**Kick-off: soft pneumatic finger gripper for fresh produce**

Our dealers keep losing packing-line orders because hard jaws bruise peppers and tomatoes. They want a soft, air-driven finger gripper for a small six-axis arm. We plan 300 a year. Dealers would list it near 1,800 euros, so it may cost us 600 to build.

**Work**
- Pieces 45 to 65 mm wide, 50 to 150 g, often wet (friction 0.3). Rated payload is 0.15 kg, lifted at up to 1 g, without marking the skin.
- Many pieces are long and lie in rows, with room on two sides only.
- After resetting by hand, it must also hold 30 mm pieces with the flat of the fingers, not their tips.
- 60 picks a minute; closing may take 0.25 s.

**Fit**
- Arm flange: ISO 9409-1-40-4-M6.
- At most 210 mm from wrist face to fingertip, 1.2 kg, and 120 × 90 mm across behind the finger roots, air tube not counted.
- Our existing controller supplies -50 to +100 kPa through one 6 mm tube. Its relief valve opens at 110 kPa.

**Surroundings**
- Cold store to packing hall, -20 to +45 °C. Daily jet wash at 80 °C with mild detergent; IP69K severity is the aim.
- Whatever touches food must be food grade. No loose hoses or pockets where food can collect.
- Stiff parts must survive a 200 N knock against a crate.

**Service**
- The gripper comes off whole for cleaning, without disturbing the arm's flange.
- A worn finger is changed on the line in five minutes with hand keys.

**Our shop**
We are precision machinists who also mould rubber. There is money for one mould, and one fitter builds each gripper at a bench.

The designer's answer:

**From a wet pepper back to the air pressure**

The hardest lift is 150 g, wet, accelerated upward at 1 g. That takes 0.15 × (9.81 + 9.81) = 2.94 N of friction. With two gripping faces at 0.3, each must press with 2.94 / (2 × 0.3) = 4.9 N.

Three or four fingers would share that, but the pieces lie in rows with room on two sides only, and a third finger would come down on a neighbour. I take two opposed fingers and make them broad, about 43 mm at the crests, so that a long piece does not swivel between them.

A finger can be a plain rubber tube wound with thread and backed with cloth, or a bellows with a thick sole. The wound tube needs hand winding and a second moulding, and I have one mould and one fitter. The bellows wins. Air spreads its folds, the sole, 3.5 to 8 mm thick, hardly stretches, and the finger curls toward the work. Vacuum closes the folds and opens the hand. The troughs between the folds are rings that keep the sides from swelling.

The gripping face has three ridges, and the last lies 49 mm beyond the first trough. So 4.9 N there needs 0.24 N m. I estimate 0.34 N m at 75 kPa, which gives 0.34 / 0.049 = 7 N a finger and 4.2 N of hold for the pair. At 100 kPa I expect 0.48 N m. Both are estimates until fingers have been moulded. The regulator sets the grip, so ripe fruit can have less.

At rest the last ridges stand 44 mm apart, so a 45 mm piece meets a nearly straight finger. For a 65 mm piece I expect the tips to turn 45 degrees outward at -17 kPa. Bent evenly over 49 mm, that moves each last ridge 49 × (1 - cos 45°) / 0.785 = 18 mm, for a gap of about 80 mm.

The finger is food-grade silicone, Shore A 70, with a 2.1 mm folded wall. It is moulded round a core of three leaves, drawn out one at a time. The air way under each trough is about 9 mm high, which leaves room for the leaves and for the air. The two fingers are identical, which spreads the one mould over 600 pieces a year and helps to hold the 600 euros.

**Holding rubber by its root**

Glue would make a finger change a workshop job. Instead a flange, 3 mm wide and 3.75 mm thick, sits in a recess in an aluminium bezel. An acetal cap closes the recess with a 2 mm spigot and leaves 3 mm, so the rubber is squeezed by a fifth. The cap lands on the bezel, so screw torque cannot change the squeeze. A nozzle on the cap backs the neck from inside, or the flange could fold inward and pull out. At 110 kPa the air pushes on the 17 × 30 mm neck with at most 56 N.

**Moving the fingers without moving a hose**

At one fixed spacing, a 30 mm piece would make each finger curl 7 mm further at the last ridge, and the tips would do the gripping. So each finger module slides 10 mm inward, which brings the last ridges to 24 mm apart.

Outside hoses would have to follow the slide, and they catch food. I run the air inside. The tube plugs into a push-in cartridge in the hub's column, and 4 mm bores lead forward into an aluminium rail and across it. Each cap has an oblong port that covers the rail's outlet at every setting, with an O-ring round it. I estimate 0.2 litre for a full stroke. In 0.2 s that is 1 litre a second through 12.6 mm², or 80 m/s, so the bore does not choke.

Two M4 screws lock each module. At 1.2 N m each pulls about 1,500 N, and at a friction of 0.15 the pair holds 450 N against a 200 N knock. The ends of the bezel's slots are the stops, and ticks every 2.5 mm let both sides be set alike.

A palm on the rail, and a split wall on each bezel, keep the work off the roots. The palm passes between the wall's halves with 0.5 mm on each side. Below it is a 5 mm stem, which lets the modules' bodies close to 3 mm from the middle.

**A hub for frost and hot water**

Aluminium was the first thought for the hub. Its two pieces hold about 166 cm³, which is 448 g in aluminium and 234 g in acetal. The extra 214 g would bring the gripper to about 1.17 kg of the 1.2 allowed. A moulded hub would need the mould that the fingers have taken. So it is milled acetal, split at the front of its window. The window is then an open pocket cut from the front, and water runs through it. The front piece, the tray, is a bare floor 4 mm thick. Walls round the finger roots would make a room that drains but can trap scraps; without them the jet reaches the roots from every side.

Acetal creeps and moves with heat. I clamp only 4 mm of it under the rail screws and 3 mm under the hub screws, each with a disc spring. Over 100 K, 4 mm of acetal changes by 0.04 mm, and the spring has 0.2 mm. The lock screws clamp the caps' 6 mm, which changes by 0.07 mm against 0.1 mm in their spring washers; the pull left after cold and creep has to be worked out.

**Off the arm in one piece**

Bolting the hub straight to the flange would save 30 mm, but every wash would then disturb the arm's screws. At 185 mm overall I can afford an adapter that stays on the arm. It is three turned aluminium discs; the rear two are separate pieces, joined by two M3 screws. The front one ends in a neck with a blind socket, so no water gets through it to the arm's screws.

A stainless stud on the gripper enters the socket. Three cone-point screws press on the 45 degree flank of its groove and draw it home. At 2 N m each pushes with about 2 kN, which gives some 4.4 kN of draw after friction. A 200 N knock at the palm's tip, 81 mm ahead, needs 200 × 81 / 23 = 700 N. A second set screw, 6 mm long, is tightened behind each. Cone-point screws of 12 mm would leave only 2.4 mm of thread for it, so they are 8 mm long, and the second ones end 0.4 mm under the neck's surface.

**Building and changing**

The fitter pinches each finger through its bezel and pushes in the cap. The stud drops into the back plate and the hub base closes over it; tray and rail follow, then the modules. Screws carry a locking patch, because the tool reverses twice a second. The lock screws do not, since they are undone for every reset. They are reached straight from the front, beside the finger, so a finger change leaves the hub closed.

**Against the targets**

- Grip, 0.15 kg at 1 g: 4.2 N estimated against 2.9 N; to be tested, as are marks on ripe skin.
- 45 to 65 mm, and 30 mm after resetting: the gaps suit; to be tested on produce.
- Room on two sides only: met, with two opposed fingers.
- Closing in 0.25 s, for 60 picks a minute: 0.2 s estimated; to be tested.
- Flange: met, 40 mm bolt circle and 25 mm spigot. Length: met, 185 mm of 210. Width behind the roots: met, 100 × 80 mm of 120 × 90.
- Mass: about 0.95 kg estimated against 1.2; to be weighed.
- Air supply: one 6 mm tube, met. I expect ballooning near 200 kPa, or 160 in a soft batch, against the 110 kPa relief; to be tested.
- 200 N knock: 116 MPa at the palm's stem, 70 MPa at the foot of a bezel's wall and about 17 MPa in the tray's edge, struck from the side beside a flush hole, all below yield, about 240 MPa for the aluminium and 60 for acetal. These are static sums; the notch at the stem's sharp foot has to be worked out, impact is to be tested, and so are knocks on the finger modules, which no wall shields, and from the front on the tray's bare edge, where 4 mm of acetal crosses the 64 mm window. There the 6.75 mm strip outside a flush hole would see 200 × 64 / 8 / 18 = 89 MPa if the column gave no help, so the floor must be thicker unless a fuller sum clears it.
- Cold, hot wash and IP69K severity: to be tested. The finger's silicone is food grade; the acetal, the O-rings and the anodised palm and walls are still to be certified.
- No loose hoses: met, apart from the supply tube. No pockets for food: missed; the jet reaches the roots from every side, but the gaps under the caps, up to 8 mm high, can trap scraps, and so can the slit between each finger and its bezel's wall, 3 mm wide and 17 mm deep. The wash test must show whether they lodge there. A way to close the gaps that still lets the modules slide has to be worked out, and the model doesn't have it. The back plate's 4 mm deep pockets, partly hidden under the hub, are traps too and must be filled, which adds 31 g. Without walls the fingers have no rim to lean on, so a hard grip has to be tested too.
- Off the arm whole: met, by three pairs of set screws and the air tube. Five-minute finger change: to be timed.
- Cost: not costed, so the 600 euros stays open until parts and hours are priced. One finger mould, identical modules on both sides and stiff pieces cut from stock serve it.

Some weak spots stay open. The grip lasts only as long as the pressure, so the controller's valves must close on a stop; whether they do has to be checked. In a hard grip at the widest spacing the finger's root leans outward with nothing to back it; a rim on the bezel has to be worked out. At 80 °C the hub's posts spread 0.1 mm more than the rail's pin holes allow, and its rear as much more than the back plate's bosses do, so one hole of each pair must become a slot. The set screws are undone at every wash, so their locking patch wears and they must be renewed. If the cone-point screws worked loose, the arm could throw the gripper, which is why each has a second screw behind it. That makes six to undo, and the second three must come right out before a key reaches the others, so they have to be kept safe and counted back in until a captive lock is designed. Strong alkali would attack the anodising. The joint between the adapter and the arm's flange has no O-ring, so a bead of food-grade silicone sealant goes round it when the adapter is bolted on.

design.py (build123d, millimetres) builds the pieces and their assembly, and ends with product, the parts list, where each made piece names the folder of its shop programs. Its other words: bodies: what moves as one, the first standing still; joins: how the copies of a body hold; joints: a tree, each at 0 in the pose drawn; holds_by: the pair that keeps a setting, or hand, or load; loose: taken away before the rest moves; stops: copies that meet at the end of a range; cables: drawn only; order: each copy with the way it comes from, and how far; show: about six seconds of the product at work; stands: false if it is held, hung or bolted down; mounted: what a wall, door or bench holds; prop: only held or worked on; flexes: a piece that bends as the hinge; hosted: borne by the machine named in part_of; part_of: the larger machine; yearly: how many are made in a year; spec: the ratings, loads, sizes and flows of such a product; drives: what moves each axis; tools: tool points with their payload. Part 1 of 2:

FILE: design.py
"""Soft two-finger pneumatic food gripper.

Tool frame: Z runs from the wrist face to the fingertips, X from the upper finger to the lower,
Y across the fingers, away from the viewer. Each stiff piece has its rear face at its own z = 0.
"""
import functools
import math

from build123d import *


DROOP = 24
WRIST_HEIGHT = 121
LEAD_IN, BREAK = 0.5, 0.3  # chamfers: of pilots, bores and rims; of small holes and thin lands
PILOT_PLAY = 0.04  # aluminium pilots, off the shaft
PLASTIC_PLAY = 0.2  # fits of acetal on aluminium, off the shaft
CLEAR = {3: 3.4, 4: 4.5, 5: 5.5, 6: 6.6}  # ISO 273 medium clearance holes
PITCH = {3: 0.5, 4: 0.7, 5: 0.8}
DRILL_POINT = math.tan(math.radians(20))  # a 140 degree drill's cone, as a share of its radius
CSK_HEAD, CSK_SUNK = {3: 6.72}, 0.2  # ISO 10642 head, and how far it lies under the face
PIN_SLIP = 0.1  # a dowel's hole in the piece that comes off
PIN_PRESS = 0.03  # its hole in aluminium is cut by an undersize dowel reamer
BITE = 0.08  # barbs and the lips of a grooved pin stand 0.2 proud and sink into acetal; so much is drawn
CORD, GROOVE_W, GROOVE_DEPTH = 1.5, 2, 1.1  # every O-ring and its groove
INSERT_D, INSERT_PITCH, INSERT_L = 6.5, 0.75, 8  # outer thread of a self-tapping M4 insert
INSERT_HOLE_D, INSERT_HOLE_DEPTH, INSERT_SUNK = 5.9, 11, 0.2  # its hole in acetal
WASHER = {4: (4.3, 9, 0.8), 5: (5.3, 15, 1.2)}  # ISO 7089 M4 and ISO 7093 M5: bore, outside, thickness
# Every screw that clamps acetal has a spring under its head: bore, outside, thickness, free and fitted height
POST_SPRING, HUB_SPRING = (4.2, 10, 0.6, 0.85, 0.65), (5.2, 12, 0.6, 0.95, 0.7)  # disc springs, 450 N each as fitted
LOCK_SPRING = (4.3, 9, 1, 1.3, 1.2)  # DIN 6796, 1500 N as fitted

# ---- Wrist plate and robot disc; the wrist face is ISO 9409-1-40-4-M6
ADAPTER_D, WRIST_T, DISC_T = 80, 5, 8.5
WRIST_PCD, SPIGOT_D, SPIGOT_H, WRIST_PIN_D = 40, 24.99, 4, 6  # spigot 25 g6; the arm's pin hole is 6 H7
WRIST_BORE, DISC_BORE, WRIST_PILOT_H = 16, 24, 2.5
DISC_RECESS_D, DISC_FLOOR = 54, 3  # room for the wrist screws' heads
ADAPTER_SEAL = 58  # one in each face of the robot disc

# ---- Tool disc
FLANGE_D, FLANGE_T, NECK_D, NECK_H = 79, 6, 46, 10.5
RIM_PCD, RIM_SCREWS, RIM_START, PEG_D, PEG_L = 70, 12, -7.5, 5, 18
RING_BORE, RING_H, HEAD_ROOM = 51, 1.5, 1  # pilot ring and the recess inside it
SOCKET_D, SOCKET_DEPTH = 20, 10.5  # takes the stud; blind, so that no wash water gets past the adapter's seals
REAR_HOLLOW_D, REAR_HOLLOW = 18, 3  # run-out of the boring tool
SET_D, SET_L, SET_TIP, SET_Z, SET_START = 5, 8, 1.2, 11.5, 37.5  # three cone-point screws, between the rim's heads
SECOND_L = 6  # a flat-point screw behind each keeps it from working loose
DOWEL_D, DOWEL_L, DOWEL_SUNK, DOWEL_Y = 4, 12, 7, 17.5  # clocks the gripper on the neck

# ---- Stud: the set screws bear on the rear flank of its groove and draw the back plate onto the neck
STUD_HEAD_D, STUD_HEAD_T, STUD_BORE, STUD_REACH = 26, 2.5, 12, 9.5
STUD_GROOVE, STUD_ROOT, STUD_DRAW = 2, 1, 0.5  # depth and root width of the groove, and how far it lies ahead of the screws
STUD_PLAY = 0.1  # round its head and over it

# ---- Back plate
HUB_W, HUB_D, HUB_R = 100, 80, 17
PLATE_W, PLATE_T, PLATE_R, SEAM = 85, 6, 3, 0.7
BOSS_D, BOSS_H, BOSS_Y = 8, 2.4, 30  # two pilots for the hub; they end 0.6 under its washers
PLATE_POCKET = (22, 66, 4, 5)  # width, length, depth, corner radius
PLATE_POCKET_X = 28

# ---- Hub base
BASE_H, SHOULDER = 34, 7.5
WINDOW_W, WINDOW_SILL = 64, 9
COLUMN_W, COLUMN_D, COLUMN_R = 25, 44, 1.5
DRAIN_W, DRAIN_H, DRAIN_Z = 12, 3, 6  # the slot that drains a hub screw's counterbore
DRAIN_R = 1
DRAIN_DEPTH = 8  # its depth, and its twin in the far face
HUB_BORE_D, HUB_SEAT = 15.5, 3  # counterbore of a hub screw and the height of its floor
POST_X, POST_Y, PIN_Y, PIN_L = 38.5, 20, 8, 14  # inserts and grooved pins in the posts
RINSE_W, RINSE_L, RINSE_R, RINSE_X = 16, 56, 6, 22  # openings that drain the back plate into the window
CHANNEL_DEPTH = 5.5  # joins the openings, and drains the stud
AIR_D, AIR_SEAL = 4, 7
TUBE_D, TUBE_PLAY, TUBE_DEPTH = 6, 0.1, 12  # the supply tube and its stop in the column
PORT_D, PORT_DEPTH, RELEASE_H = 10.2, 9.7, 2.5  # seat of a push-in cartridge for 6 mm tube, and its ring
PORT_Z = (WINDOW_SILL + BASE_H) / 2

# ---- Hub tray
TRAY_FLOOR = 4  # it has no walls, so that the jet reaches the finger roots
FLUSH_D, FLUSH_Y = 10.5, 28  # two holes let wash water from the window through the tray

# ---- Rail with its palm: a spine and four pads, all in one plane, on a thin plate
RAIL_L, RAIL_B, RAIL_R, RAIL_PLATE = 88, 66, 12, 3
SPINE_W, RAIL_H = 24, 8
PAD_W, PAD_L, PAD_R = 13, 14.5, 2
BAY_W, BAY_R = 33, 5  # the plate is cut away under the flush holes
RAIL_PIN_PLAY, RAIL_PIN_DEPTH = 0.3, 4  # the acetal posts stand 0.27 closer at -20 C
RAIL_BORE, PLUG_L, PLUG_THREAD = 4.2, 10, 12.5  # cross bore, tapped M5 at both ends
PALM_W, PALM_T, PALM_TOP, PALM_HOLE_D, PALM_HOLE_Z = 17, 12, 37, 5, 29
STEM_W, STEM_TOP = 5, 22  # the waist lets the modules pass at their narrowest

# ---- Finger module: cap, bezel and finger root
MODULE_X, TRAVEL = 29, 10  # middle of a module at the widest spacing; its adjustment
MODULE_W, MODULE_L, MODULE_R = 32, 68, 12
LOCK_Y, LOCK_L, SLOT_SPARE = 28, 20, 1  # lock screws; the cap's slots are longer, so that the bezel is the stop
TICKS, TICK_L, TICK_W, TICK_DEPTH = 5, 1.5, 1, 0.3  # beside each slot, to set both fingers alike
CAP_T, OBLONG_DEPTH, SLIDE_SEAL = 6, 4, 17
TONGUE_W, TONGUE_H = 3, 2.5  # two tongues run beside the spine
BEZEL_T, BEZEL_LIP, EAR_Y, EAR_T = 7, 2, 22, 4.5
BEZEL_SEAL, SEAL_LAND = 35, 0.5  # the O-ring round the cap's spigot, and the land inside it
WALL_IN, WALL_T, WALL_L, WALL_TOP, WALL_R, WALL_EDGE_R = 11, 6.5, 40, 24, 2, 1.5  # the guard before the finger's root
WALL_GAP, WALL_FOOT = 13, 1  # the palm passes between its halves
ROOT_T, ROOT_B, ROOT_FACE_R, ROOT_BACK_R = 17, 30, 2, 6  # the finger's neck
LIP_W, LIP_T, LIP_SQUEEZE = 3, 3.75, 0.75  # its flange as moulded
CAP_SPIGOT = BEZEL_T - BEZEL_LIP - LIP_T + LIP_SQUEEZE  # squeezes the flange by a fifth as the cap lands on the bezel
NOZZLE_H = BEZEL_T - CAP_SPIGOT  # backs the neck from inside, so that the flange cannot fold in and pull through
ROOT_PLAY, LIP_PLAY, NOZZLE_PLAY = 0.2, 0.3, 0.2  # each side
FOLD_WALL, GRIP_WALL = 2.1, 5  # the sole is GRIP_WALL thick at the root; its solid ridges are cross ribs under the crests
MOUTH_R, MOUTH_FLARE = 1.5, 1.5  # the cavity's tight corners; its flare takes up the squeezed rubber

FOLDS = [  # the back: z, x and radius of each bend, negative where it is a crest
    (0, ROOT_T, 3),
    (10, 24, -5),  # root swell
    (17, 16, 1.5),
    (26.5, 36, -7.5),  # first crest
    (36, 17.5, 1.5),
    (46, 40, -7.5),  # second crest
    (56, 19, 1.5),
    (66, 39.5, -7.5),  # third crest
    (80.5, 17, 6),  # foot of the solid wedge
    (90, 5, 0),  # tip
]
# The gripping face, z and x: a ridge under each crest, and a tip that turns inward
RIDGES = [(-BEZEL_LIP, 0), (0, 0), (17, 1.5), (27, -2), (36, 3), (46, -0.5), (56, 4.5), (66, 1.5), (77, 6.5), (90, 3.5)]
SPLAY, SPLAY_Z = 4.5, FOLDS[2][0]  # the cavity's floor follows the sole's splay from the first trough on
SIDE_SWELL, SHOULDER_SWELL = 0.65, 0.5  # breadth and shoulder radius grow so much with each mm of a fold's height
WEDGE_T, TIP_B = 14, 27  # where the finger is thinner than WEDGE_T it narrows to its tip
OUTSIDE_SECTIONS, CAVITY_SECTIONS = 120, 90
BEND_X, BEND_Z = 4, SPLAY_Z
FINGER_RANGE = [-45, 90]  # the tip's turn at -17 and at +85 kPa

# ---- The pepper: length along its curved axis, radius, depth of its three furrows
PEPPER_ROWS = [(0, 2, 0), (4, 6, 0), (18, 13, 1), (30, 18.5, 2), (45, 22, 3), (60, 23.5, 3.5),
               (72, 24.5, 4), (83, 27.5, 7), (93, 30.5, 10), (100, 27, 10), (103, 19, 5)]
PEPPER_GRIP, PEPPER_YAW, PEPPER_BEND = 47, 22, 150  # where it is held, its slant there, radius of its axis
CALYX_R, CALYX_DEPTH, STALK_R = 20, 7, 2.3
STALK = [(0, 0, -10), (-2, 2, 3), (-2, 9, 15), (0, 18, 24)]  # from the middle of the shoulders
STALK_SWELL = [(0, 5), (0.14, 4.5), (0.25, 2.3), (0.5, 1.3), (0.85, 1), (1, 1.4)]
GRIP_Z = 161  # tool point, between the last ridges

# ---- Levels from the wrist face, and patterns
Z_DISC = WRIST_T
Z_FLANGE = Z_DISC + DISC_T
Z_PLATE = Z_FLANGE + FLANGE_T + NECK_H
Z_BASE = Z_PLATE + PLATE_T
Z_TRAY = Z_BASE + BASE_H
Z_RAIL = Z_TRAY + TRAY_FLOOR
Z_CAP = Z_RAIL + RAIL_H
Z_BEZEL = Z_CAP + CAP_T
Z_FINGER = Z_BEZEL + BEZEL_T
Z_STUD = Z_BASE - STUD_HEAD_T - STUD_PLAY
Z_HUB_SPRING = Z_BASE + HUB_SEAT + WASHER[5][2]
Z_POST_SPRING = Z_RAIL + RAIL_PLATE
Z_LOCK_SPRING = Z_BEZEL + EAR_T + WASHER[4][2]
SUNK = GROOVE_DEPTH - CORD / 2  # an O-ring's middle, under the face of its groove
FACE_X = MODULE_X - ROOT_T / 2
OUTLET_X = MODULE_X - TRAVEL / 2
WALL_X = WALL_IN + WALL_T / 2 - MODULE_X
WALL_HALF = (WALL_L - WALL_GAP) / 2
LOCK_SLOT_L = TRAVEL + 4  # its ends stop the M4 shank
MOUTH_X = (GRIP_WALL - FOLD_WALL) / 2
BEZEL_GROOVE = LIP_W + LIP_PLAY + SEAL_LAND  # from the finger's neck to the groove of the bezel seal
SET_R = SOCKET_D / 2 - PILOT_PLAY / 2 - STUD_GROOVE + STUD_DRAW - STUD_ROOT / 2 + SET_TIP / 2 + SET_L  # a set screw's outer end


def circle_points(pcd, count, start):
    angles = [math.radians(start + 360 * k / count) for k in range(count)]
    return [(pcd / 2 * math.cos(a), pcd / 2 * math.sin(a)) for a in angles]


def four(x, y):
    return [(x, y), (-x, y), (-x, -y), (x, -y)]


WRIST_HOLES = circle_points(WRIST_PCD, 4, 45)
WRIST_PIN = (WRIST_PCD / 2, 0)
RIM_HOLES = circle_points(RIM_PCD, RIM_SCREWS, RIM_START)
RIM_GAPS = circle_points(RIM_PCD, RIM_SCREWS, RIM_START + 180 / RIM_SCREWS)
PEG_HOLES = [RIM_GAPS[k] for k in (2, 4, 7, 10)]  # one is out of step, so that the tool disc goes on one way only
KEEPER_HOLES = RIM_GAPS[::6]  # two screws keep the wrist plate on the robot disc
SET_ANGLES = [SET_START + 120 * k for k in range(3)]
NECK_PIN = (0, DOWEL_Y)
BOSSES = [(0, BOSS_Y), (0, -BOSS_Y)]
POST_HOLES = four(POST_X, POST_Y)
HUB_PINS = four(POST_X, PIN_Y)[::2]
FLUSH_HOLES = [(0, FLUSH_Y), (0, -FLUSH_Y)]
PADS = four(OUTLET_X, (RAIL_B - PAD_L) / 2)
LOCK_HOLES = [(x, y) for x in (-OUTLET_X, OUTLET_X) for y in (LOCK_Y, -LOCK_Y)]
LOCK_SLOTS = [(0, LOCK_Y), (0, -LOCK_Y)]
TICK_PLACES = [(TRAVEL * (k / (TICKS - 1) - 0.5), side * EAR_Y) for side in (1, -1) for k in range(TICKS)]
TONGUES = [(0, side * (SPINE_W + TONGUE_W) / 2) for side in (1, -1)]
OUTLETS = [(OUTLET_X, 0), (-OUTLET_X, 0)]
WALLS = [(WALL_X, side * (WALL_GAP + WALL_HALF) / 2) for side in (1, -1)]

# ---- Half sections of the turned pieces: (radius, z, chamfer)
WRIST_SECTION = [
    (WRIST_BORE / 2, -SPIGOT_H, LEAD_IN), (SPIGOT_D / 2, -SPIGOT_H, LEAD_IN), (SPIGOT_D / 2, 0, 0),
    (ADAPTER_D / 2, 0, LEAD_IN), (ADAPTER_D / 2, WRIST_T, LEAD_IN), ((DISC_BORE - PILOT_PLAY) / 2, WRIST_T, 0),
    ((DISC_BORE - PILOT_PLAY) / 2, WRIST_T + WRIST_PILOT_H, LEAD_IN), (WRIST_BORE / 2, WRIST_T + WRIST_PILOT_H, LEAD_IN)]
DISC_SECTION = [
    (DISC_BORE / 2, 0, LEAD_IN), (ADAPTER_D / 2, 0, LEAD_IN), (ADAPTER_D / 2, DISC_T, LEAD_IN),
    (DISC_RECESS_D / 2, DISC_T, LEAD_IN), (DISC_RECESS_D / 2, DISC_FLOOR, 0), (DISC_BORE / 2, DISC_FLOOR, LEAD_IN)]
NECK_TOP = FLANGE_T + NECK_H
SOCKET_FLOOR = NECK_TOP - SOCKET_DEPTH
FLANGE_SECTION = [
    (0, REAR_HOLLOW, 0), (REAR_HOLLOW_D / 2, REAR_HOLLOW, 0), (REAR_HOLLOW_D / 2, HEAD_ROOM, LEAD_IN),
    (RING_BORE / 2, HEAD_ROOM, 0), (RING_BORE / 2, -RING_H, 0),
    ((DISC_RECESS_D - PILOT_PLAY) / 2, -RING_H, LEAD_IN), ((DISC_RECESS_D - PILOT_PLAY) / 2, 0, 0),
    (FLANGE_D / 2, 0, LEAD_IN), (FLANGE_D / 2, FLANGE_T, LEAD_IN), (NECK_D / 2, FLANGE_T, 0),
    (NECK_D / 2, NECK_TOP, LEAD_IN), (SOCKET_D / 2, NECK_TOP, LEAD_IN), (SOCKET_D / 2, SOCKET_FLOOR, 0), (0, SOCKET_FLOOR, 0)]
STUD_R, STUD_END = (SOCKET_D - PILOT_PLAY) / 2, Z_PLATE - STUD_REACH - Z_STUD
STUD_WAIST = Z_FLANGE + SET_Z + STUD_DRAW - Z_STUD
STUD_SECTION = [
    (STUD_BORE / 2, STUD_END, BREAK), (STUD_R, STUD_END, LEAD_IN), (STUD_R, STUD_WAIST - STUD_ROOT / 2 - STUD_GROOVE, 0),
    (STUD_R - STUD_GROOVE, STUD_WAIST - STUD_ROOT / 2, 0), (STUD_R - STUD_GROOVE, STUD_WAIST + STUD_ROOT / 2, 0),
    (STUD_R, STUD_WAIST + STUD_ROOT / 2 + STUD_GROOVE, 0), (STUD_R, 0, 0),
    (STUD_HEAD_D / 2, 0, BREAK), (STUD_HEAD_D / 2, STUD_HEAD_T, BREAK), (STUD_BORE / 2, STUD_HEAD_T, BREAK)]

TOOL = Pos(0, 0, WRIST_HEIGHT) * Rot(0, 90 + DROOP, 0)
ON_BASE = (Align.CENTER, Align.CENTER, Align.MIN)


# ---------------------------------------------------------------- features that the pieces share
def front(z):
    """A face at height z that looks toward the fingertips."""
    return Plane.XY.offset(z)


def rear(z):
    """A face at height z that looks toward the wrist."""
    return Plane((0, 0, z), x_dir=(1, 0, 0), z_dir=(0, 0, -1))


def chamfered(section):
    """The corner points of a half section, with its chamfers cut."""
    points = []
    for k, (r, z, size) in enumerate(section):
        here = Vector(r, z)
        ways = [(Vector(*section[(k + step) % len(section)][:2]) - here).normalized() for step in (-1, 1)]
        points += [here + way * size for way in ways] if size else [here]
    return [(p.X, p.Y) for p in points]


def turned(section):
    """A half section, revolved about Z."""
    with BuildPart() as body:
        with BuildSketch(Plane.XZ):
            Polygon(*chamfered(section), align=None)
        revolve(axis=Axis.Z)
    return body.part


def holes(face, points, d, depth, lead_in=0.0, drill_point=False):
    """What the tool takes out at each point of a face: a hole, its chamfer and the drill's cone."""
    cone = d / 2 * DRILL_POINT if drill_point else 0
    mouth = [(d / 2 + lead_in, 0, 0)] if lead_in else []
    one = turned([(0, 0, 0), (0, -depth - cone, 0), (d / 2, -depth, 0), (d / 2, -lead_in, 0), *mouth])
    return [face.shift_origin(face.origin + Vector(*point)).location * one for point in points]


def seal_groove(z, way, ring):
    """The groove for an O-ring of that bore, in the face at z; way is the side on which the piece lies."""
    inner, outer = (ring + CORD - GROOVE_W) / 2, (ring + CORD + GROOVE_W) / 2
    low, high = sorted((z, z + way * GROOVE_DEPTH))
    return turned([(inner, low, 0), (outer, low, 0), (outer, high, 0), (inner, high, 0)])


def d_shape(x0, x1, breadth, face_r, back_r):
    """A finger's section: flat with tight corners at x0, round shouldered at x1."""
    with BuildSketch() as shape:
        with Locations(((x0 + x1) / 2, 0)):
            Rectangle(x1 - x0, breadth)
        corners = shape.vertices().group_by(Axis.X)
        fillet(corners[0], face_r)
        fillet(shape.vertices().group_by(Axis.X)[-1], back_r)
    return shape.sketch


def root_shape(grow, x=0.0):
    """The finger's neck, centred on x and grown all round."""
    half = ROOT_T / 2 + grow
    return d_shape(x - half, x + half, ROOT_B + 2 * grow, ROOT_FACE_R + grow, ROOT_BACK_R + grow)


def mouth_shape(grow, x=0.0):
    """The cavity in that neck, grown all round."""
    return d_shape(x - ROOT_T / 2 + GRIP_WALL - grow, x + ROOT_T / 2 - FOLD_WALL + grow,
                   ROOT_B - 2 * (FOLD_WALL - grow), MOUTH_R + grow, ROOT_BACK_R - FOLD_WALL + grow)


def radial(angle, radius, z):
    """A face that looks outward from the tool's axis."""
    outward = Vector(1, 0).rotate(Axis.Z, angle)
    return Plane(outward * radius + Vector(0, 0, z), x_dir=(0, 0, 1), z_dir=outward)


def fold_line(folds, wall, count):
    """Points (z, x) at even steps along the finger's back, or wall inside it: arcs, joined by straight flanks."""
    circles = [(Vector(z, x + radius), radius + wall) for z, x, radius in folds]
    with BuildLine() as line:
        end, heading = Line((-BEZEL_LIP, ROOT_T - wall), (0, ROOT_T - wall)) @ 1, 0
        for (centre, radius), (next_centre, next_radius) in zip(circles, circles[1:]):
            span, step = next_centre - centre, next_radius - radius
            flank = math.degrees(math.atan2(span.Y, span.X) - math.asin(step / span.length))
            bend = JernArc(end, Vector(1, 0).rotate(Axis.Z, heading), abs(radius), flank - heading)
            end, heading = PolarLine(bend @ 1, math.sqrt(span.length ** 2 - step ** 2), flank) @ 1, flank
    path = line.wire()
    return [tuple(path @ (k / count))[:2] for k in range(count + 1)]


def face_x(z):
    """The gripping face, which waves from one row of RIDGES to the next."""
    (z0, x0), (z1, x1) = next(pair for pair in zip(RIDGES, RIDGES[1:]) if round(z, 3) <= pair[1][0])
    return x0 + (x1 - x0) * (1 - math.cos(math.pi * (z - z0) / (z1 - z0))) / 2


def splay_x(z):
    return max(z - SPLAY_Z, 0) * math.tan(math.radians(SPLAY))


def fold_section(z, face, band, back, sole_b, breadth, face_r, back_r):
    """A section of the finger: the sole from face to band, and on it a fold with full cheeks and round shoulders."""
    def half(side):
        sole, cheek = side * sole_b / 2, side * breadth / 2
        return [Edge.make_tangent_arc((face, sole - side * face_r, z), (0, side, 0), (face + face_r, sole, z)),
                Edge.make_line((face + face_r, sole, z), (band, sole, z)),
                Edge.make_bezier((band, sole, z), ((band + back - back_r) / 2, cheek, z), (back - back_r, cheek, z)),
                Edge.make_tangent_arc((back - back_r, cheek, z), (1, 0, 0), (back, cheek - side * back_r, z))]

    near, far = half(-1), half(1)
    return Face(Wire([Edge.make_line(near[0] @ 0, far[0] @ 0), *far, Edge.make_line(far[-1] @ 1, near[-1] @ 1), *near[::-1]]))


def outside_section(z, back):
    face = face_x(z)
    full = min((back - face) / WEDGE_T, 1)
    rise = max(back - splay_x(z) - ROOT_T, -FOLD_WALL)
    sole_b = TIP_B + (ROOT_B - TIP_B) * full
    return fold_section(z, face, face + (splay_x(z) + GRIP_WALL - face) * full, back, sole_b, sole_b + SIDE_SWELL * rise * full,
                        ROOT_FACE_R * full, (ROOT_BACK_R + SHOULDER_SWELL * rise) * full)


def cavity_section(z, back):
    floor, rise = splay_x(z) + GRIP_WALL, back + FOLD_WALL - splay_x(z) - ROOT_T
    breadth = ROOT_B - 2 * FOLD_WALL + SIDE_SWELL * rise
    return fold_section(z, floor, floor + 1.5 * MOUTH_R, back, min(breadth, ROOT_B - 2 * FOLD_WALL), breadth,
                        MOUTH_R, ROOT_BACK_R - FOLD_WALL + SHOULDER_SWELL * rise)


# ---------------------------------------------------------------- made pieces
def make_wrist_plate():
    """The piece that fits the arm's flange: spigot, pin hole and bolt circle."""
    with BuildPart() as plate:
        add(turned(WRIST_SECTION))
        add(holes(front(WRIST_T), WRIST_HOLES, CLEAR[6], WRIST_T), mode=Mode.SUBTRACT)
        add(holes(rear(0), [WRIST_PIN], WRIST_PIN_D - PIN_PRESS, WRIST_T, BREAK), mode=Mode.SUBTRACT)
        with Locations(KEEPER_HOLES), Locations(rear(0)):
            CounterSinkHole(CLEAR[3] / 2, CSK_HEAD[3] / 2 + CSK_SUNK, counter_sink_angle=90)
    return plate.part


def make_robot_disc():
    """The arm's half of the adapter, sealed on both faces."""
    with BuildPart() as disc:
        add(turned(DISC_SECTION))
        add([seal_groove(0, 1, ADAPTER_SEAL), seal_groove(DISC_T, -1, ADAPTER_SEAL)], mode=Mode.SUBTRACT)
        add(holes(front(DISC_FLOOR), WRIST_HOLES, CLEAR[6], DISC_FLOOR), mode=Mode.SUBTRACT)
        add(holes(front(DISC_FLOOR), [WRIST_PIN], WRIST_PIN_D + PIN_SLIP, DISC_FLOOR), mode=Mode.SUBTRACT)
        add(holes(front(DISC_T), RIM_HOLES, 4, DISC_T, BREAK), mode=Mode.SUBTRACT)
        add(holes(front(DISC_T), KEEPER_HOLES, 3, DISC_T, BREAK), mode=Mode.SUBTRACT)
        add(holes(front(DISC_T), PEG_HOLES, PEG_D - PIN_PRESS, DISC_T, BREAK), mode=Mode.SUBTRACT)
    return disc.part


def make_tool_disc():
    """The tool's half of the adapter, with the neck that takes the gripper's stud."""
    with BuildPart() as disc:
        add(turned(FLANGE_SECTION))
        add(holes(front(FLANGE_T), RIM_HOLES, CLEAR[4], FLANGE_T), mode=Mode.SUBTRACT)
        add(holes(front(FLANGE_T), PEG_HOLES, PEG_D + PIN_SLIP, FLANGE_T), mode=Mode.SUBTRACT)
        for angle in SET_ANGLES:
            add(holes(radial(angle, NECK_D / 2, SET_Z), [(0, 0)], SET_D, NECK_D / 2), mode=Mode.SUBTRACT)
        add(holes(front(NECK_TOP), [NECK_PIN], DOWEL_D - PIN_PRESS, DOWEL_SUNK + 1, BREAK, drill_point=True), mode=Mode.SUBTRACT)
    return disc.part


def make_stud():
    """The whole gripper hangs on it. Its head is shut in between back plate and hub."""
    with BuildPart() as stud:
        add(turned(STUD_SECTION))
    return stud.part


def make_back_plate():
    """Closes the hub's rear and carries the stud; its two bosses locate the hub."""
    width, length, depth, radius = PLATE_POCKET
    with BuildPart() as plate:
        with BuildSketch():
            RectangleRounded(PLATE_W, HUB_D, PLATE_R)
        extrude(amount=PLATE_T)
        chamfer(plate.edges().group_by(Axis.Z)[-1], SEAM)
        chamfer(plate.edges().group_by(Axis.Z)[0], LEAD_IN)
        with BuildSketch(front(PLATE_T)):
            with Locations(BOSSES):
                Circle((BOSS_D - PLASTIC_PLAY) / 2)
        extrude(amount=BOSS_H)
        chamfer(plate.edges().group_by(Axis.Z)[-1], LEAD_IN)
        with BuildSketch(front(PLATE_T)):
            with GridLocations(2 * PLATE_POCKET_X, 0, 2, 1):
                RectangleRounded(width, length, radius)
        extrude(amount=-depth, mode=Mode.SUBTRACT)
        add(holes(front(PLATE_T + BOSS_H), BOSSES, 5, PLATE_T + BOSS_H), mode=Mode.SUBTRACT)
        add(holes(rear(0), [(0, 0)], SOCKET_D, PLATE_T, LEAD_IN), mode=Mode.SUBTRACT)
        add(holes(front(PLATE_T), [(0, 0)], STUD_HEAD_D + 2 * STUD_PLAY, Z_BASE - Z_STUD, BREAK), mode=Mode.SUBTRACT)
        add(holes(front(Z_STUD - Z_PLATE), [(0, 0)], SOCKET_D, LEAD_IN + BREAK, LEAD_IN), mode=Mode.SUBTRACT)
        add(holes(rear(0), [NECK_PIN], DOWEL_D + PIN_SLIP, PLATE_T, BREAK), mode=Mode.SUBTRACT)
    return plate.part


def make_hub_base():
    """Rear half of the hub: shoulders, the window's posts, and the column that carries the air."""
    port_face = Plane((0, COLUMN_D / 2, PORT_Z), z_dir=(0, 1, 0))
    with BuildPart() as base:
        with BuildSketch():
            RectangleRounded(HUB_W, HUB_D, HUB_R)
        extrude(amount=BASE_H)
        chamfer(base.edges().group_by(Axis.Z)[0], SEAM)
        with BuildSketch(Plane.XZ):
            Polygon((HUB_W / 2 - SHOULDER - 1, -1), (HUB_W / 2 + 1, -1), (HUB_W / 2 + 1, SHOULDER + 1), align=None)
            mirror(about=Plane.YZ)
        extrude(amount=HUB_D, both=True, mode=Mode.SUBTRACT)
        # Window, round the column
        with BuildSketch(front(WINDOW_SILL)):
            Rectangle(WINDOW_W, 2 * HUB_D)
            RectangleRounded(COLUMN_W, COLUMN_D, COLUMN_R, mode=Mode.SUBTRACT)
        extrude(amount=BASE_H, mode=Mode.SUBTRACT)
        # Rinse openings, and the channel between them
        with BuildSketch():
            with GridLocations(2 * RINSE_X, 0, 2, 1):
                RectangleRounded(RINSE_W, RINSE_L, RINSE_R)
        extrude(amount=WINDOW_SILL, mode=Mode.SUBTRACT)
        with BuildSketch():
            Rectangle(2 * RINSE_X, RINSE_W)
        extrude(amount=CHANNEL_DEPTH, mode=Mode.SUBTRACT)
        # Hub screws and their drains
        add(holes(rear(0), BOSSES, BOSS_D, HUB_SEAT, LEAD_IN), mode=Mode.SUBTRACT)
        add(holes(front(WINDOW_SILL), BOSSES, HUB_BORE_D, WINDOW_SILL - HUB_SEAT), mode=Mode.SUBTRACT)
        with BuildSketch(*[Plane((0, side * HUB_D / 2, DRAIN_Z), (1, 0, 0), (0, side, 0)) for side in (1, -1)]):
            RectangleRounded(DRAIN_W, DRAIN_H, DRAIN_R)
        extrude(amount=-DRAIN_DEPTH, mode=Mode.SUBTRACT)
        # Inserts and grooved pins for the tray and the rail
        add(holes(front(BASE_H), POST_HOLES, INSERT_HOLE_D, INSERT_HOLE_DEPTH, LEAD_IN, drill_point=True), mode=Mode.SUBTRACT)
        add(holes(front(BASE_H), HUB_PINS, DOWEL_D, PIN_L / 2, BREAK, drill_point=True), mode=Mode.SUBTRACT)
        # Air: in from the far side, forward through the column
        add(holes(port_face, [(0, 0)], PORT_D, PORT_DEPTH, LEAD_IN), mode=Mode.SUBTRACT)
        add(holes(port_face, [(0, 0)], TUBE_D + TUBE_PLAY, TUBE_DEPTH), mode=Mode.SUBTRACT)
        add(holes(port_face, [(0, 0)], AIR_D, COLUMN_D / 2 + 3, drill_point=True), mode=Mode.SUBTRACT)
        add(holes(front(BASE_H), [(0, 0)], AIR_D, BASE_H - PORT_Z + 3, drill_point=True), mode=Mode.SUBTRACT)
        add(seal_groove(BASE_H, -1, AIR_SEAL), mode=Mode.SUBTRACT)
    return base.part


def make_hub_tray():
    """Front of the hub: the bare floor that carries the rail."""
    with BuildPart() as tray:
        with BuildSketch():
            RectangleRounded(HUB_W, HUB_D, HUB_R)
        extrude(amount=TRAY_FLOOR)
        chamfer(tray.edges().group_by(Axis.Z)[0], BREAK)
        chamfer(tray.edges().group_by(Axis.Z)[-1], LEAD_IN)
        add(holes(rear(0), FLUSH_HOLES, FLUSH_D, TRAY_FLOOR), mode=Mode.SUBTRACT)
        add(holes(rear(0), POST_HOLES, CLEAR[4], TRAY_FLOOR), mode=Mode.SUBTRACT)
        add(holes(rear(0), HUB_PINS, DOWEL_D + PIN_SLIP, TRAY_FLOOR, BREAK), mode=Mode.SUBTRACT)
        add(holes(rear(0), [(0, 0)], AIR_D, TRAY_FLOOR), mode=Mode.SUBTRACT)
        add(seal_groove(TRAY_FLOOR, -1, AIR_SEAL), mode=Mode.SUBTRACT)
    return tray.part


def make_rail():
    """Guide, seat and air manifold of both modules; the palm on it keeps the work off the roots."""
    with BuildPart() as rail:
        with BuildSketch() as plate:
            RectangleRounded(RAIL_L, RAIL_B, RAIL_R)
            with GridLocations(0, RAIL_B + SPINE_W, 1, 2):
                RectangleRounded(BAY_W, RAIL_B + PLASTIC_PLAY, BAY_R, mode=Mode.SUBTRACT)
        extrude(amount=RAIL_PLATE)
        with BuildSketch(front(RAIL_PLATE)):
            Rectangle(RAIL_L, SPINE_W - PLASTIC_PLAY)
            with Locations(PADS):
                RectangleRounded(PAD_W, PAD_L, PAD_R)
        extrude(amount=RAIL_H - RAIL_PLATE)
        chamfer(rail.edges().filter_by(Axis.X).group_by(Axis.Z)[-1].group_by(SortBy.LENGTH)[-1], LEAD_IN)
        with Locations((0, 0, RAIL_H)):
            Box(STEM_W, PALM_T, STEM_TOP - RAIL_H, align=ON_BASE)
        with Locations((0, 0, STEM_TOP)):
            Box(PALM_W, PALM_T, PALM_TOP - STEM_TOP, align=ON_BASE)
        chamfer(rail.edges().group_by(Axis.Z)[-1], LEAD_IN)
        with Locations(Plane.XZ), Locations((0, PALM_HOLE_Z)):
            Hole(PALM_HOLE_D / 2)
        # Cross bore, plugged at both ends, with one inlet and two outlets
        for angle in (0, 180):
            end = radial(angle, RAIL_L / 2, RAIL_H / 2)
            add(holes(end, [(0, 0)], RAIL_BORE, RAIL_L / 2), mode=Mode.SUBTRACT)
            add(holes(end, [(0, 0)], 5, PLUG_THREAD), mode=Mode.SUBTRACT)
        add(holes(rear(0), [(0, 0)], AIR_D, RAIL_H / 2), mode=Mode.SUBTRACT)
        add(holes(front(RAIL_H), OUTLETS, AIR_D, RAIL_H / 2, BREAK), mode=Mode.SUBTRACT)
        add(holes(front(RAIL_H), LOCK_HOLES, 4, RAIL_H, BREAK), mode=Mode.SUBTRACT)
        add(holes(front(RAIL_PLATE), POST_HOLES, CLEAR[4], RAIL_PLATE), mode=Mode.SUBTRACT)
        add(holes(rear(0), HUB_PINS, DOWEL_D + RAIL_PIN_PLAY, RAIL_PIN_DEPTH, BREAK), mode=Mode.SUBTRACT)  # blind: no pin can reach the food
    return rail.part


def make_cap():
    """Slide and lid of a finger. It lands on the face that it seals on, and its oblong port covers the outlet at every spacing."""
    with BuildPart() as cap:
        with BuildSketch():
            RectangleRounded(MODULE_W, MODULE_L, MODULE_R)
        extrude(amount=CAP_T)
        with BuildSketch():
            with Locations(TONGUES):
                Rectangle(MODULE_W, TONGUE_W)
        extrude(amount=-TONGUE_H)
        with BuildSketch(front(CAP_T)):
            add(root_shape(LIP_W + LIP_PLAY - PLASTIC_PLAY / 2))
        extrude(amount=CAP_SPIGOT)
        chamfer(cap.edges().group_by(Axis.Z)[-1], LEAD_IN)
        with BuildSketch(front(CAP_T + CAP_SPIGOT)):
            add(mouth_shape(-NOZZLE_PLAY))
        extrude(amount=NOZZLE_H)
        chamfer(cap.edges().group_by(Axis.Z)[-1], LEAD_IN)
        with BuildSketch(front(CAP_T)):
            add(root_shape(BEZEL_GROOVE + GROOVE_W))
            add(root_shape(BEZEL_GROOVE), mode=Mode.SUBTRACT)
        extrude(amount=-GROOVE_DEPTH, mode=Mode.SUBTRACT)
        add(seal_groove(0, 1, SLIDE_SEAL), mode=Mode.SUBTRACT)
        with BuildSketch():
            SlotCenterToCenter(TRAVEL, AIR_D)
        extrude(amount=OBLONG_DEPTH, mode=Mode.SUBTRACT)
        with Locations((MOUTH_X, 0)):
            Hole(AIR_D / 2)
        with BuildSketch():
            with Locations(LOCK_SLOTS):
                SlotOverall(LOCK_SLOT_L + SLOT_SPARE, CLEAR[4])
        extrude(amount=CAP_T, mode=Mode.SUBTRACT)
    return cap.part


def make_bezel():
    """Oval collar that traps the finger's flange, with slotted ears and the split guard before the root."""
    with BuildPart() as bezel:
        with BuildSketch() as oval:
            RectangleRounded(MODULE_W, MODULE_L, MODULE_R)
        extrude(amount=EAR_T)
        with BuildSketch(front(EAR_T)):
            Rectangle(MODULE_W, 2 * EAR_Y)
        extrude(amount=BEZEL_T - EAR_T)
        with BuildSketch():
            add(root_shape(LIP_W + LIP_PLAY))
        extrude(amount=BEZEL_T - BEZEL_LIP, mode=Mode.SUBTRACT)
        with BuildSketch():
            add(root_shape(ROOT_PLAY))
        extrude(amount=BEZEL_T, mode=Mode.SUBTRACT)
        seat = bezel.faces().filter_by(Plane.XY).sort_by(Axis.Z)[-2]
        chamfer(seat.inner_wires()[0].edges(), LEAD_IN)
        chamfer(bezel.faces().sort_by(Axis.Z)[-1].inner_wires()[0].edges(), LEAD_IN)  # the neck swells against this edge
        chamfer(bezel.faces().sort_by(Axis.Z)[0].inner_wires()[0].edges(), BREAK)
        with BuildSketch(front(BEZEL_T + WALL_FOOT)) as walls:
            with Locations(WALLS):
                RectangleRounded(WALL_T, WALL_HALF, WALL_R)
        extrude(amount=WALL_TOP - BEZEL_T - WALL_FOOT)
        with BuildSketch(front(BEZEL_T)):
            add(walls.sketch_local)
            add(oval.sketch_local, mode=Mode.INTERSECT)
        extrude(amount=WALL_FOOT)
        fillet(bezel.edges().group_by(Axis.Z)[-1], WALL_EDGE_R)
        with BuildSketch():
            with Locations(LOCK_SLOTS):
                SlotOverall(LOCK_SLOT_L, CLEAR[4])
        extrude(amount=EAR_T, mode=Mode.SUBTRACT)
        with BuildSketch(front(BEZEL_T)):
            with Locations(TICK_PLACES):
                SlotCenterToCenter(2 * TICK_L, TICK_W, rotation=90)
        extrude(amount=-TICK_DEPTH, mode=Mode.SUBTRACT)
    return bezel.part


@functools.cache
def finger_outside():
    sections = [outside_section(z, back) for z, back in fold_line(FOLDS, 0, OUTSIDE_SECTIONS)]
    with BuildPart() as body:
        loft(sections)
        with BuildSketch(front(-BEZEL_LIP)):
            add(root_shape(LIP_W, ROOT_T / 2))
        extrude(amount=-LIP_T)
    return body.part


@functools.cache
def finger_cavity():
    sections = [cavity_section(z, back) for z, back in fold_line(FOLDS[:-1], FOLD_WALL, CAVITY_SECTIONS)]
    with BuildPart() as core:
        with BuildSketch(front(-BEZEL_LIP - LIP_T)):
            add(mouth_shape(MOUTH_FLARE, ROOT_T / 2))
        with BuildSketch(front(-BEZEL_LIP)):
            add(mouth_shape(0, ROOT_T / 2))
        loft(ruled=True)
        loft(sections)
    return core.part


def make_finger():
    """Bellows actuator: air spreads its folds and it curls toward the thick sole; the troughs are rings that keep it from swelling."""
    with BuildPart() as finger:
        add(finger_outside())
        add(finger_cavity(), mode=Mode.SUBTRACT)
    return finger.part


# ---------------------------------------------------------------- bought pieces
def socketed(section, top, key, depth):
    """A turned screw with its hexagon socket."""
    with BuildPart() as screw:
        add(turned(section))
        with BuildSketch(front(top)):
            RegularPolygon(key / 2, 6, major_radius=False)
        extrude(amount=-depth, mode=Mode.SUBTRACT)
    return screw.part


def shank(d, length):
    return [(0, -length, 0), (d / 2, -length, 0.12 * d)]


def make_cap_screw(d, length):
    head, key = {4: (7, 3), 5: (8.5, 4), 6: (10, 5)}[d]  # ISO 4762
    return socketed([*shank(d, length), (d / 2, 0, 0), (head / 2, 0, 0), (head / 2, d, 0.09 * d), (0, d, 0)], d, key, 0.55 * d)


def make_button_screw(length):
    """ISO 7380 M4."""
    return socketed([*shank(4, length), (2, 0, 0), (3.8, 0, 0), (3.8, 0.4, 0), (3, 1.4, 0), (1.6, 2.2, 0), (0, 2.2, 0)], 2.2, 2.5, 1.3)


def make_countersunk_screw(d, length):
    head, key = CSK_HEAD[d], {3: 2}[d]  # ISO 10642
    return socketed([*shank(d, length), (d / 2, (d - head) / 2, 0), (head / 2, 0, 0), (0, 0, 0)], 0, key, 0.4 * d)


def make_plug():
    """ISO 4026 M5. It has no seat, so a food-grade anaerobic sealant both seals and locks it."""
    return socketed([*shank(5, PLUG_L), (2.5, 0, 0), (0, 0, 0)], 0, 2.5, 2)


def make_set_screw():
    """ISO 4027 M5, with a 90 degree cone point."""
    cone = [(0, -SET_L, 0), (SET_TIP / 2, -SET_L, 0), (SET_D / 2, (SET_D - SET_TIP) / 2 - SET_L, 0)]
    return socketed([*cone, (SET_D / 2, 0, BREAK), (0, 0, 0)], 0, 2.5, 3)


def make_second_set_screw():
    """ISO 4026 M5, tightened against the outer end of a cone-point screw."""
    return socketed([*shank(SET_D, SECOND_L), (SET_D / 2, 0, BREAK), (0, 0, 0)], 0, 2.5, 3)


def make_washer(bore, outside, thickness):
    return turned([(bore / 2, 0, 0), (outside / 2, 0, 0), (outside / 2, thickness, 0), (bore / 2, thickness, 0)])


def make_disc_spring(spring):
    """Drawn flat, at its fitted height"""
    bore, outside, _, _, fitted = spring
    return make_washer(bore, outside, fitted)


def make_dowel(d, length):
    return turned([(0, 0, 0), (d / 2, 0, 0.1 * d), (d / 2, length, 0.1 * d), (0, length, 0)])


def make_grooved_pin():
    """ISO 8745: the half that is driven in has three grooves with raised lips."""
    radius, end = DOWEL_D / 2, 0.1 * DOWEL_D
    with BuildPart() as pin:
        add(turned([(0, 0, 0), (radius, 0, end), (radius + BITE / 2, PIN_L / 2, 0), (radius, PIN_L / 2, 0), (radius, PIN_L, end), (0, PIN_L, 0)]))
        with BuildSketch():
            with PolarLocations(radius, 3):
                Rectangle(end, end, rotation=45)
        extrude(amount=PIN_L / 2, mode=Mode.SUBTRACT)
    return pin.part


def make_insert():
    """Self-tapping M4 insert: its outer thread cuts 0.3 a side into the acetal."""
    return turned([(2, -INSERT_L, 0), (INSERT_D / 2, -INSERT_L, LEAD_IN), (INSERT_D / 2, 0, 0), (2, 0, 0)])


def make_o_ring(bore):
    with BuildPart() as ring:
        Torus((bore + CORD) / 2, CORD / 2)
    return ring.part


def make_bezel_seal():
    """An O-ring, as it lies in the groove round the cap's spigot."""
    path = root_shape(BEZEL_GROOVE + GROOVE_W / 2).wire()
    with BuildPart() as ring:
        with BuildSketch(Plane(path @ 0, z_dir=path % 0)):
            Circle(CORD / 2)
        sweep(path=path)
    return ring.part


def make_inlet_cartridge():
    """Push-in cartridge for 6 mm tube: barbed body below z = 0, release ring above."""
    bore, body = (TUBE_D + TUBE_PLAY) / 2, (PORT_D + BITE) / 2
    return turned([(bore, -PORT_DEPTH, 0), (body, -PORT_DEPTH, LEAD_IN), (body, 0, 0), (bore + 1, 0, 0), (bore + 1, RELEASE_H - 1, 0),
                   (body, RELEASE_H - 1, 0), (body, RELEASE_H, BREAK), (bore, RELEASE_H, BREAK)])


def make_pepper():
    """The work: a curved, three-lobed poblano with its stalk."""
    def across(along):
        slant = math.degrees((along - PEPPER_GRIP) / PEPPER_BEND)
        return Plane(Pos(0, -PEPPER_BEND, 0) * Rot(slant, 0, 0) * Pos(0, PEPPER_BEND, 0))

    shoulders = across(PEPPER_ROWS[-1][0])
    stalk = Edge.make_spline([shoulders.from_local_coords(p) for p in STALK])
    with BuildPart() as pepper:
        for along, radius, furrow in PEPPER_ROWS:
            with BuildSketch(across(along)):
                with BuildLine():
                    Spline([Vector(radius - furrow * (0, 0.1, 1, 0.1)[k % 4], 0).rotate(Axis.Z, 30 * k + 30) for k in range(12)], periodic=True)
                make_face()
        loft()
        with Locations(shoulders.offset(CALYX_R - CALYX_DEPTH)):
            Sphere(CALYX_R, mode=Mode.SUBTRACT)
        for place, swell in STALK_SWELL:
            with BuildSketch(Plane(stalk @ place, z_dir=stalk % place)):
                Circle(STALK_R * swell)
        loft()
    return pepper.part


# ---------------------------------------------------------------- assembly
def at(z, point=(0, 0)):
    """A place in the tool, head toward the fingertips."""
    return TOOL * Pos(*point, z)


def behind(z, point=(0, 0)):
    """A place in the tool, head toward the wrist."""
    return at(z, point) * Rot(180, 0, 0)


INLET = TOOL * Plane((0, COLUMN_D / 2, Z_BASE + PORT_Z), x_dir=(0, 0, -1), z_dir=(0, 1, 0)).location
MODULES = [TOOL * Rot(0, 0, turn) * Pos(MODULE_X, 0, 0) for turn in (180, 0)]  # upper, lower


def in_modules(z, point=(0, 0)):
    """The same place in both finger modules."""
    return [module * Pos(*point, z) for module in MODULES]

if __name__ == "__main__":
    m4x12, cap, bezel, finger = make_cap_screw(4, 12), make_cap(), make_bezel(), make_finger()
    assembly = Compound(children=[
        at(0) * make_wrist_plate(),  # Wrist plate-1
        at(-SPIGOT_H, WRIST_PIN) * make_dowel(WRIST_PIN_D, 12),  # Wrist dowel-1
        at(Z_DISC) * make_robot_disc(),  # Robot disc-1
        *[behind(CSK_SUNK, p) * make_countersunk_screw(3, 10) for p in KEEPER_HOLES],  # Keeper screw
        *[at(Z_DISC + DISC_FLOOR, p) * make_cap_screw(6, 16) for p in WRIST_HOLES],  # Wrist screw
        *[at(Z_DISC, p) * make_dowel(PEG_D, PEG_L) for p in PEG_HOLES],  # Rim peg
        *[at(z) * make_o_ring(ADAPTER_SEAL) for z in (Z_DISC + SUNK, Z_FLANGE - SUNK)],  # Adapter seal
        at(Z_FLANGE) * make_tool_disc(),  # Tool disc-1
        *[at(Z_FLANGE + FLANGE_T, p) * m4x12 for k, p in enumerate(RIM_HOLES) if k % 3],  # Rim screw
        *[at(Z_FLANGE + FLANGE_T, p) * m4x12 for p in RIM_HOLES[::3]],  # Black rim screw
        at(Z_PLATE - DOWEL_SUNK, NECK_PIN) * make_dowel(DOWEL_D, DOWEL_L),  # Dowel-1
        *[TOOL * radial(angle, SET_R, Z_FLANGE + SET_Z).location * make_set_screw() for angle in SET_ANGLES],  # Set screw
        *[TOOL * radial(angle, SET_R + SECOND_L, Z_FLANGE + SET_Z).location * make_second_set_screw() for angle in SET_ANGLES],  # Second set screw
        at(Z_PLATE) * make_back_plate(),  # Back plate-1
        at(Z_STUD) * make_stud(),  # Stud-1
        at(Z_BASE) * make_hub_base(),  # Hub base-1
        *[at(Z_BASE + HUB_SEAT, p) * make_washer(*WASHER[5]) for p in BOSSES],  # Hub washer
        *[at(Z_HUB_SPRING, p) * make_disc_spring(HUB_SPRING) for p in BOSSES],  # Hub spring washer
        *[at(Z_HUB_SPRING + HUB_SPRING[-1], p) * make_cap_screw(5, 10) for p in BOSSES],  # Hub screw
        INLET * make_inlet_cartridge(),  # Inlet cartridge-1
        *[at(Z_TRAY - PIN_L / 2, p) * make_grooved_pin() for p in HUB_PINS],  # Grooved pin
        *[at(Z_TRAY - INSERT_SUNK, p) * make_insert() for p in POST_HOLES],  # Insert
        *[at(z - SUNK) * make_o_ring(AIR_SEAL) for z in (Z_TRAY, Z_RAIL)],  # Air seal
        at(Z_TRAY) * make_hub_tray(),  # Hub tray-1
        at(Z_RAIL) * make_rail(),  # Rail-1
        *[TOOL * radial(angle, RAIL_L / 2 - BREAK, Z_RAIL + RAIL_H / 2).location * make_plug() for angle in (0, 180)],  # Bore plug
        *[at(Z_POST_SPRING, p) * make_disc_spring(POST_SPRING) for p in POST_HOLES],  # Post spring washer
        *[at(Z_POST_SPRING + POST_SPRING[-1], p) * make_button_screw(16) for p in POST_HOLES],  # Post screw
        *[place * cap for place in in_modules(Z_CAP)],  # Cap
        *[place * make_o_ring(SLIDE_SEAL) for place in in_modules(Z_CAP + SUNK)],  # Slide seal
        *[place * bezel for place in in_modules(Z_BEZEL)],  # Bezel
        *[place * make_bezel_seal() for place in in_modules(Z_BEZEL - SUNK)],  # Bezel seal
        *[at(Z_BEZEL + EAR_T, p) * make_washer(*WASHER[4]) for p in LOCK_HOLES],  # Washer
        *[at(Z_LOCK_SPRING, p) * make_disc_spring(LOCK_SPRING) for p in LOCK_HOLES],  # Lock spring washer
        *[at(Z_LOCK_SPRING + LOCK_SPRING[-1], p) * make_button_screw(LOCK_L) for p in LOCK_HOLES],  # Lock screw
        *[place * finger for place in in_modules(Z_FINGER, (-ROOT_T / 2, 0))],  # Finger
        at(GRIP_Z) * Rot(PEPPER_YAW, 0, 0) * make_pepper(),  # Pepper-1
    ])


# ---------------------------------------------------------------- product
def point(x, y, z):
    return list((TOOL * Pos(x, y, z)).position)


def way(x, y, z):
    return list(Vector(point(x, y, z)) - TOOL.position)


def copies(name, *numbers):
    return [f"{name}-{k}" for k in numbers]


def put(names, direction, travel=30):
    return {"put": names, "from": direction, "travel": travel}


def made(folder, material, finish, **more):
    return {"folder": folder, "material": material, "finish": finish, **more}


def stainless(name, finish="stainless steel"):
    return {"bought": name, "material": STAINLESS, "finish": finish}


def patched(name, finish="stainless steel"):
    """A screw with a polyamide patch to DIN 267-28: the tool is shaken twice a second."""
    return stainless(f"{name} with locking patch", finish)


def silicone(name, **more):
    return {"bought": name, "material": "silicone", "finish": "#a8402a rubber", **more}


def disc_spring(kind, spring):
    bore, outside, thickness, free, _ = spring
    return {**stainless(f"{kind} {outside} x {bore} x {thickness}, free height {free}"), "material": "stainless spring steel 301"}


def thread(male, d, pitch, length):
    return {"male": male, "d": d, "pitch": pitch, "from": [0, 0, 0], "to": [0, 0, -length]}


FORWARD, BACK = way(0, 0, 1), way(0, 0, -1)
ALUMINIUM, ACETAL, STAINLESS, ANODISED = "aluminium 6061-T6", "acetal (POM)", "stainless steel 316", "#1e1e21 anodised"
KNOCK = 200  # newtons
SIDES = [("upper", 1, -1), ("lower", 2, 1)]  # name, number of its copies, sign of its x


def with_washers(screw, washers, count):
    """Each screw goes in from the front with its washers on it. They are bought captive and listed apart"""
    sets = [{"group": f"{screw} set {k}", "steps": [{"put": [f"{screw}-{k}"]}, *[put([f"{washer}-{k}"], BACK) for washer in washers]]}
            for k in range(1, count + 1)]
    return [step for one in sets for step in (one, put(["@" + one["group"]], FORWARD, 110))]


def module_steps(name, n):
    """The finger's flange is pinched through the bezel; then the cap with its seals is pushed into the finger's mouth."""
    return {"group": f"{name} module", "steps": [
        {"put": [f"Bezel-{n}"]},
        put([f"Finger-{n}"], FORWARD),
        {"group": f"{name} cap", "steps": [{"put": [f"Cap-{n}"]}, put([f"Slide seal-{n}"], BACK), put([f"Bezel seal-{n}"], FORWARD)]},
        put([f"@{name} cap"], BACK)]}


GRIPPER_STEPS = [
    {"put": ["Back plate-1"]},
    put(["Stud-1"], FORWARD),
    {"group": "base", "steps": [
        {"put": ["Hub base-1"]}, put(copies("Insert", 1, 2, 3, 4) + copies("Grooved pin", 1, 2) + ["Air seal-1"], FORWARD)]},
    put(["@base"], FORWARD),
    *with_washers("Hub screw", ["Hub spring washer", "Hub washer"], 2),
    put(["Inlet cartridge-1"], way(0, 1, 0)),
    put(["Hub tray-1"], FORWARD),
    put(["Air seal-2"], FORWARD, 40),
    {"group": "rail", "steps": [{"put": ["Rail-1"]}, put(["Bore plug-1"], way(1, 0, 0)), put(["Bore plug-2"], way(-1, 0, 0))]},
    put(["@rail"], FORWARD, 50),
    *with_washers("Post screw", ["Post spring washer"], 4),
    *[step for name, n, _ in SIDES for step in (module_steps(name, n), put([f"@{name} module"], FORWARD, 60))],
    *with_washers("Lock screw", ["Lock spring washer", "Washer"], 4),
]


def both(joint, value):
    return {f"{name} {joint}": value for name, _, _ in SIDES}


product = {
    "name": "Soft two-finger pneumatic food gripper",
    "yearly": 300,
    "part_of": "six-axis robot arm",
    "stands": False,
    "mounted": ["Wrist plate-1"],
    "pieces": {
        "Wrist plate": made("wrist_plate", ALUMINIUM, ANODISED),
        "Robot disc": made("robot_disc", ALUMINIUM, ANODISED),
        "Tool disc": made("tool_disc", ALUMINIUM, ANODISED),
        "Stud": made("stud", STAINLESS, "stainless steel"),
        "Back plate": made("back_plate", ALUMINIUM, ANODISED),
        "Hub base": made("hub_base", ACETAL, "black plastic"),
        "Hub tray": made("hub_tray", ACETAL, "black plastic"),
        "Rail": made("rail", ALUMINIUM, ANODISED),
        "Cap": made("cap", ACETAL, "black plastic"),
        "Bezel": made("bezel", ALUMINIUM, ANODISED),
        # Platinum-cured food silicone, Shore A 70. It is translucent; the finish gives only its milky colour
        "Finger": made("finger", "silicone", "#dfe3ea rubber"),
        # Post screws go a quarter turn past snug and hub screws a third, which sets their springs. From -20 to +80 C
        # the 4 mm of acetal under them moves 0.04 mm of the springs' 0.2. Lock screws take 1.2 N m, set screws 2.
        "Wrist screw": {**patched("ISO4762 M6x16"), "hosted": True},
        "Keeper screw": patched("ISO10642 M3x10"),
        "Rim screw": patched("ISO4762 M4x12"),
        "Black rim screw": patched("ISO4762 M4x12", "blackened steel"),  # black-oxided stainless
        "Set screw": {**patched(f"cone-point set screw ISO 4027, M{SET_D} x {SET_L}"), "threads": [thread(True, SET_D, PITCH[SET_D], SET_L - 2)]},
        "Second set screw": patched(f"ISO4026 M{SET_D}x{SECOND_L}"),
        "Hub screw": patched("ISO4762 M5x10"),
        "Post screw": patched("ISO7380 M4x16"),
        "Lock screw": stainless(f"ISO7380 M4x{LOCK_L}"),
        "Bore plug": stainless(f"ISO4026 M5x{PLUG_L} with thread-locking sealant"),
        "Washer": stainless("ISO7089 M4"),
        "Hub washer": stainless("large washer ISO 7093, 5.3 x 15 x 1.2"),
        "Hub spring washer": disc_spring("disc spring", HUB_SPRING),
        "Post spring washer": disc_spring("disc spring", POST_SPRING),
        "Lock spring washer": disc_spring("conical spring washer DIN 6796,", LOCK_SPRING),
        "Wrist dowel": stainless("ISO2338 6x12"),
        "Rim peg": stainless("ISO2338 5x18"),
        "Dowel": stainless("ISO2338 4x12"),
        "Grooved pin": stainless(f"grooved pin ISO 8745, {DOWEL_D} x {PIN_L}"),
        "Insert": {**stainless(f"self-tapping threaded insert M4, {INSERT_D} x {INSERT_L}"),
                   "threads": [thread(True, INSERT_D, -INSERT_PITCH, INSERT_L), thread(False, 4, PITCH[4], INSERT_L)]},
        "Adapter seal": silicone(f"ORING {ADAPTER_SEAL}x{CORD}"),
        "Air seal": silicone(f"ORING {AIR_SEAL}x{CORD}"),
        "Slide seal": silicone(f"ORING {SLIDE_SEAL}x{CORD}"),
        "Bezel seal": silicone(f"silicone O-ring {BEZEL_SEAL} x {CORD}, laid round an oval"),
        "Inlet cartridge": stainless(f"barbed push-in cartridge for {TUBE_D} mm tube, with its own seal, -1 to 10 bar"),
        "Pepper": {"bought": "poblano pepper", "prop": True, "finish": "#24500f plastic", "grams": 100},
    },
    "bodies": {
        "hub": ["Wrist plate-1"],
        **{f"{name} holder": [f"Cap-{n}", f"Bezel-{n}", f"Slide seal-{n}", f"Bezel seal-{n}"] for name, n, _ in SIDES},
        **{f"{name} finger": [f"Finger-{n}"] for name, n, _ in SIDES},
        "pepper": ["Pepper-1"],
    },
    "joins": [
        ["Wrist dowel-1", "Wrist plate-1", "press"],
        *[[peg, "Robot disc-1", "press"] for peg in copies("Rim peg", 1, 2, 3, 4)],
        ["Dowel-1", "Tool disc-1", "press"],
        *[[barbed, "Hub base-1", "press"] for barbed in ["Inlet cartridge-1", *copies("Grooved pin", 1, 2)]],
    ],
    "joints": [
        # Two lock screws of 1500 N each hold a module with 450 N of friction on the rail alone, wet; a knock is 200 N.
        *[{"name": f"{name} spacing", "type": "slide", "on": "hub", "moves": f"{name} holder", "range": [0, TRAVEL],
           "at": point(side * MODULE_X, 0, Z_CAP), "axis": way(-side, 0, 0),
           "holds_by": [f"Washer-{2 * n}", f"Bezel-{n}"]} for name, n, side in SIDES],
        # The flange stays clamped and the finger curls beyond its wall, clear of wall and palm. The range is the
        # tip's turn with the other finger taken out
        *[{"name": f"{name} curl", "type": "hinge", "on": f"{name} holder", "moves": f"{name} finger", "range": FINGER_RANGE,
           "at": point(side * (FACE_X + BEND_X), 0, Z_FINGER + BEND_Z), "axis": way(0, -side, 0),
           "flexes": f"Finger-{n}"} for name, n, side in SIDES],
        {"name": "pick", "type": "slide", "on": "hub", "moves": "pepper", "range": [0, 90], "loose": True,
         "at": point(0, 0, GRIP_Z), "axis": FORWARD},
    ],
    "stops": [{"joint": f"{name} spacing", "at": end, "between": [f"Lock screw-{2 * n}", f"Bezel-{n}"]}
              for name, n, _ in SIDES for end in (0, TRAVEL)],
    # Each finger is its own actuator, and its cap is the fixed end. Held at rest, its last ridge, 49 mm from the bend, presses
    # with 7 N at the working 75 kPa and 10 N at 100 kPa. At 75 kPa the pair holds wet work (friction 0.3) with 4.2 N,
    # and a 65 mm ball, which the tips draw toward the palm, with 6.8 N. Both share one inlet and always move together.
    "drives": [{"joint": f"{name} curl", "by": [f"Cap-{n}", f"Finger-{n}"], "rated": 0.34, "peak": 0.48, "speed": 450} for name, n, _ in SIDES],
    "tools": [{"on": "Finger-2", "at": point(0, 0, GRIP_Z), "payload_kg": 0.15}],
    # Supply: air at -50 to +100 kPa from the controller in its own cabinet, which holds the regulator, ejector,
    # valves, 110 kPa relief valve and stop circuit. Its 6 mm tube ends in the inlet cartridge. From there the air runs
    # in 4 mm bores: column, tray, rail, cap, finger. A full stroke of the pair takes 0.2 litres in 0.2 s.
    # A finger balloons at about 200 kPa, or 160 in the softest batch. Under full vacuum its folds close on each other,
    # at about -90 degrees, and its air way stays open.
    # The tool has nothing electrical, so it has no cables.
    "cables": [],
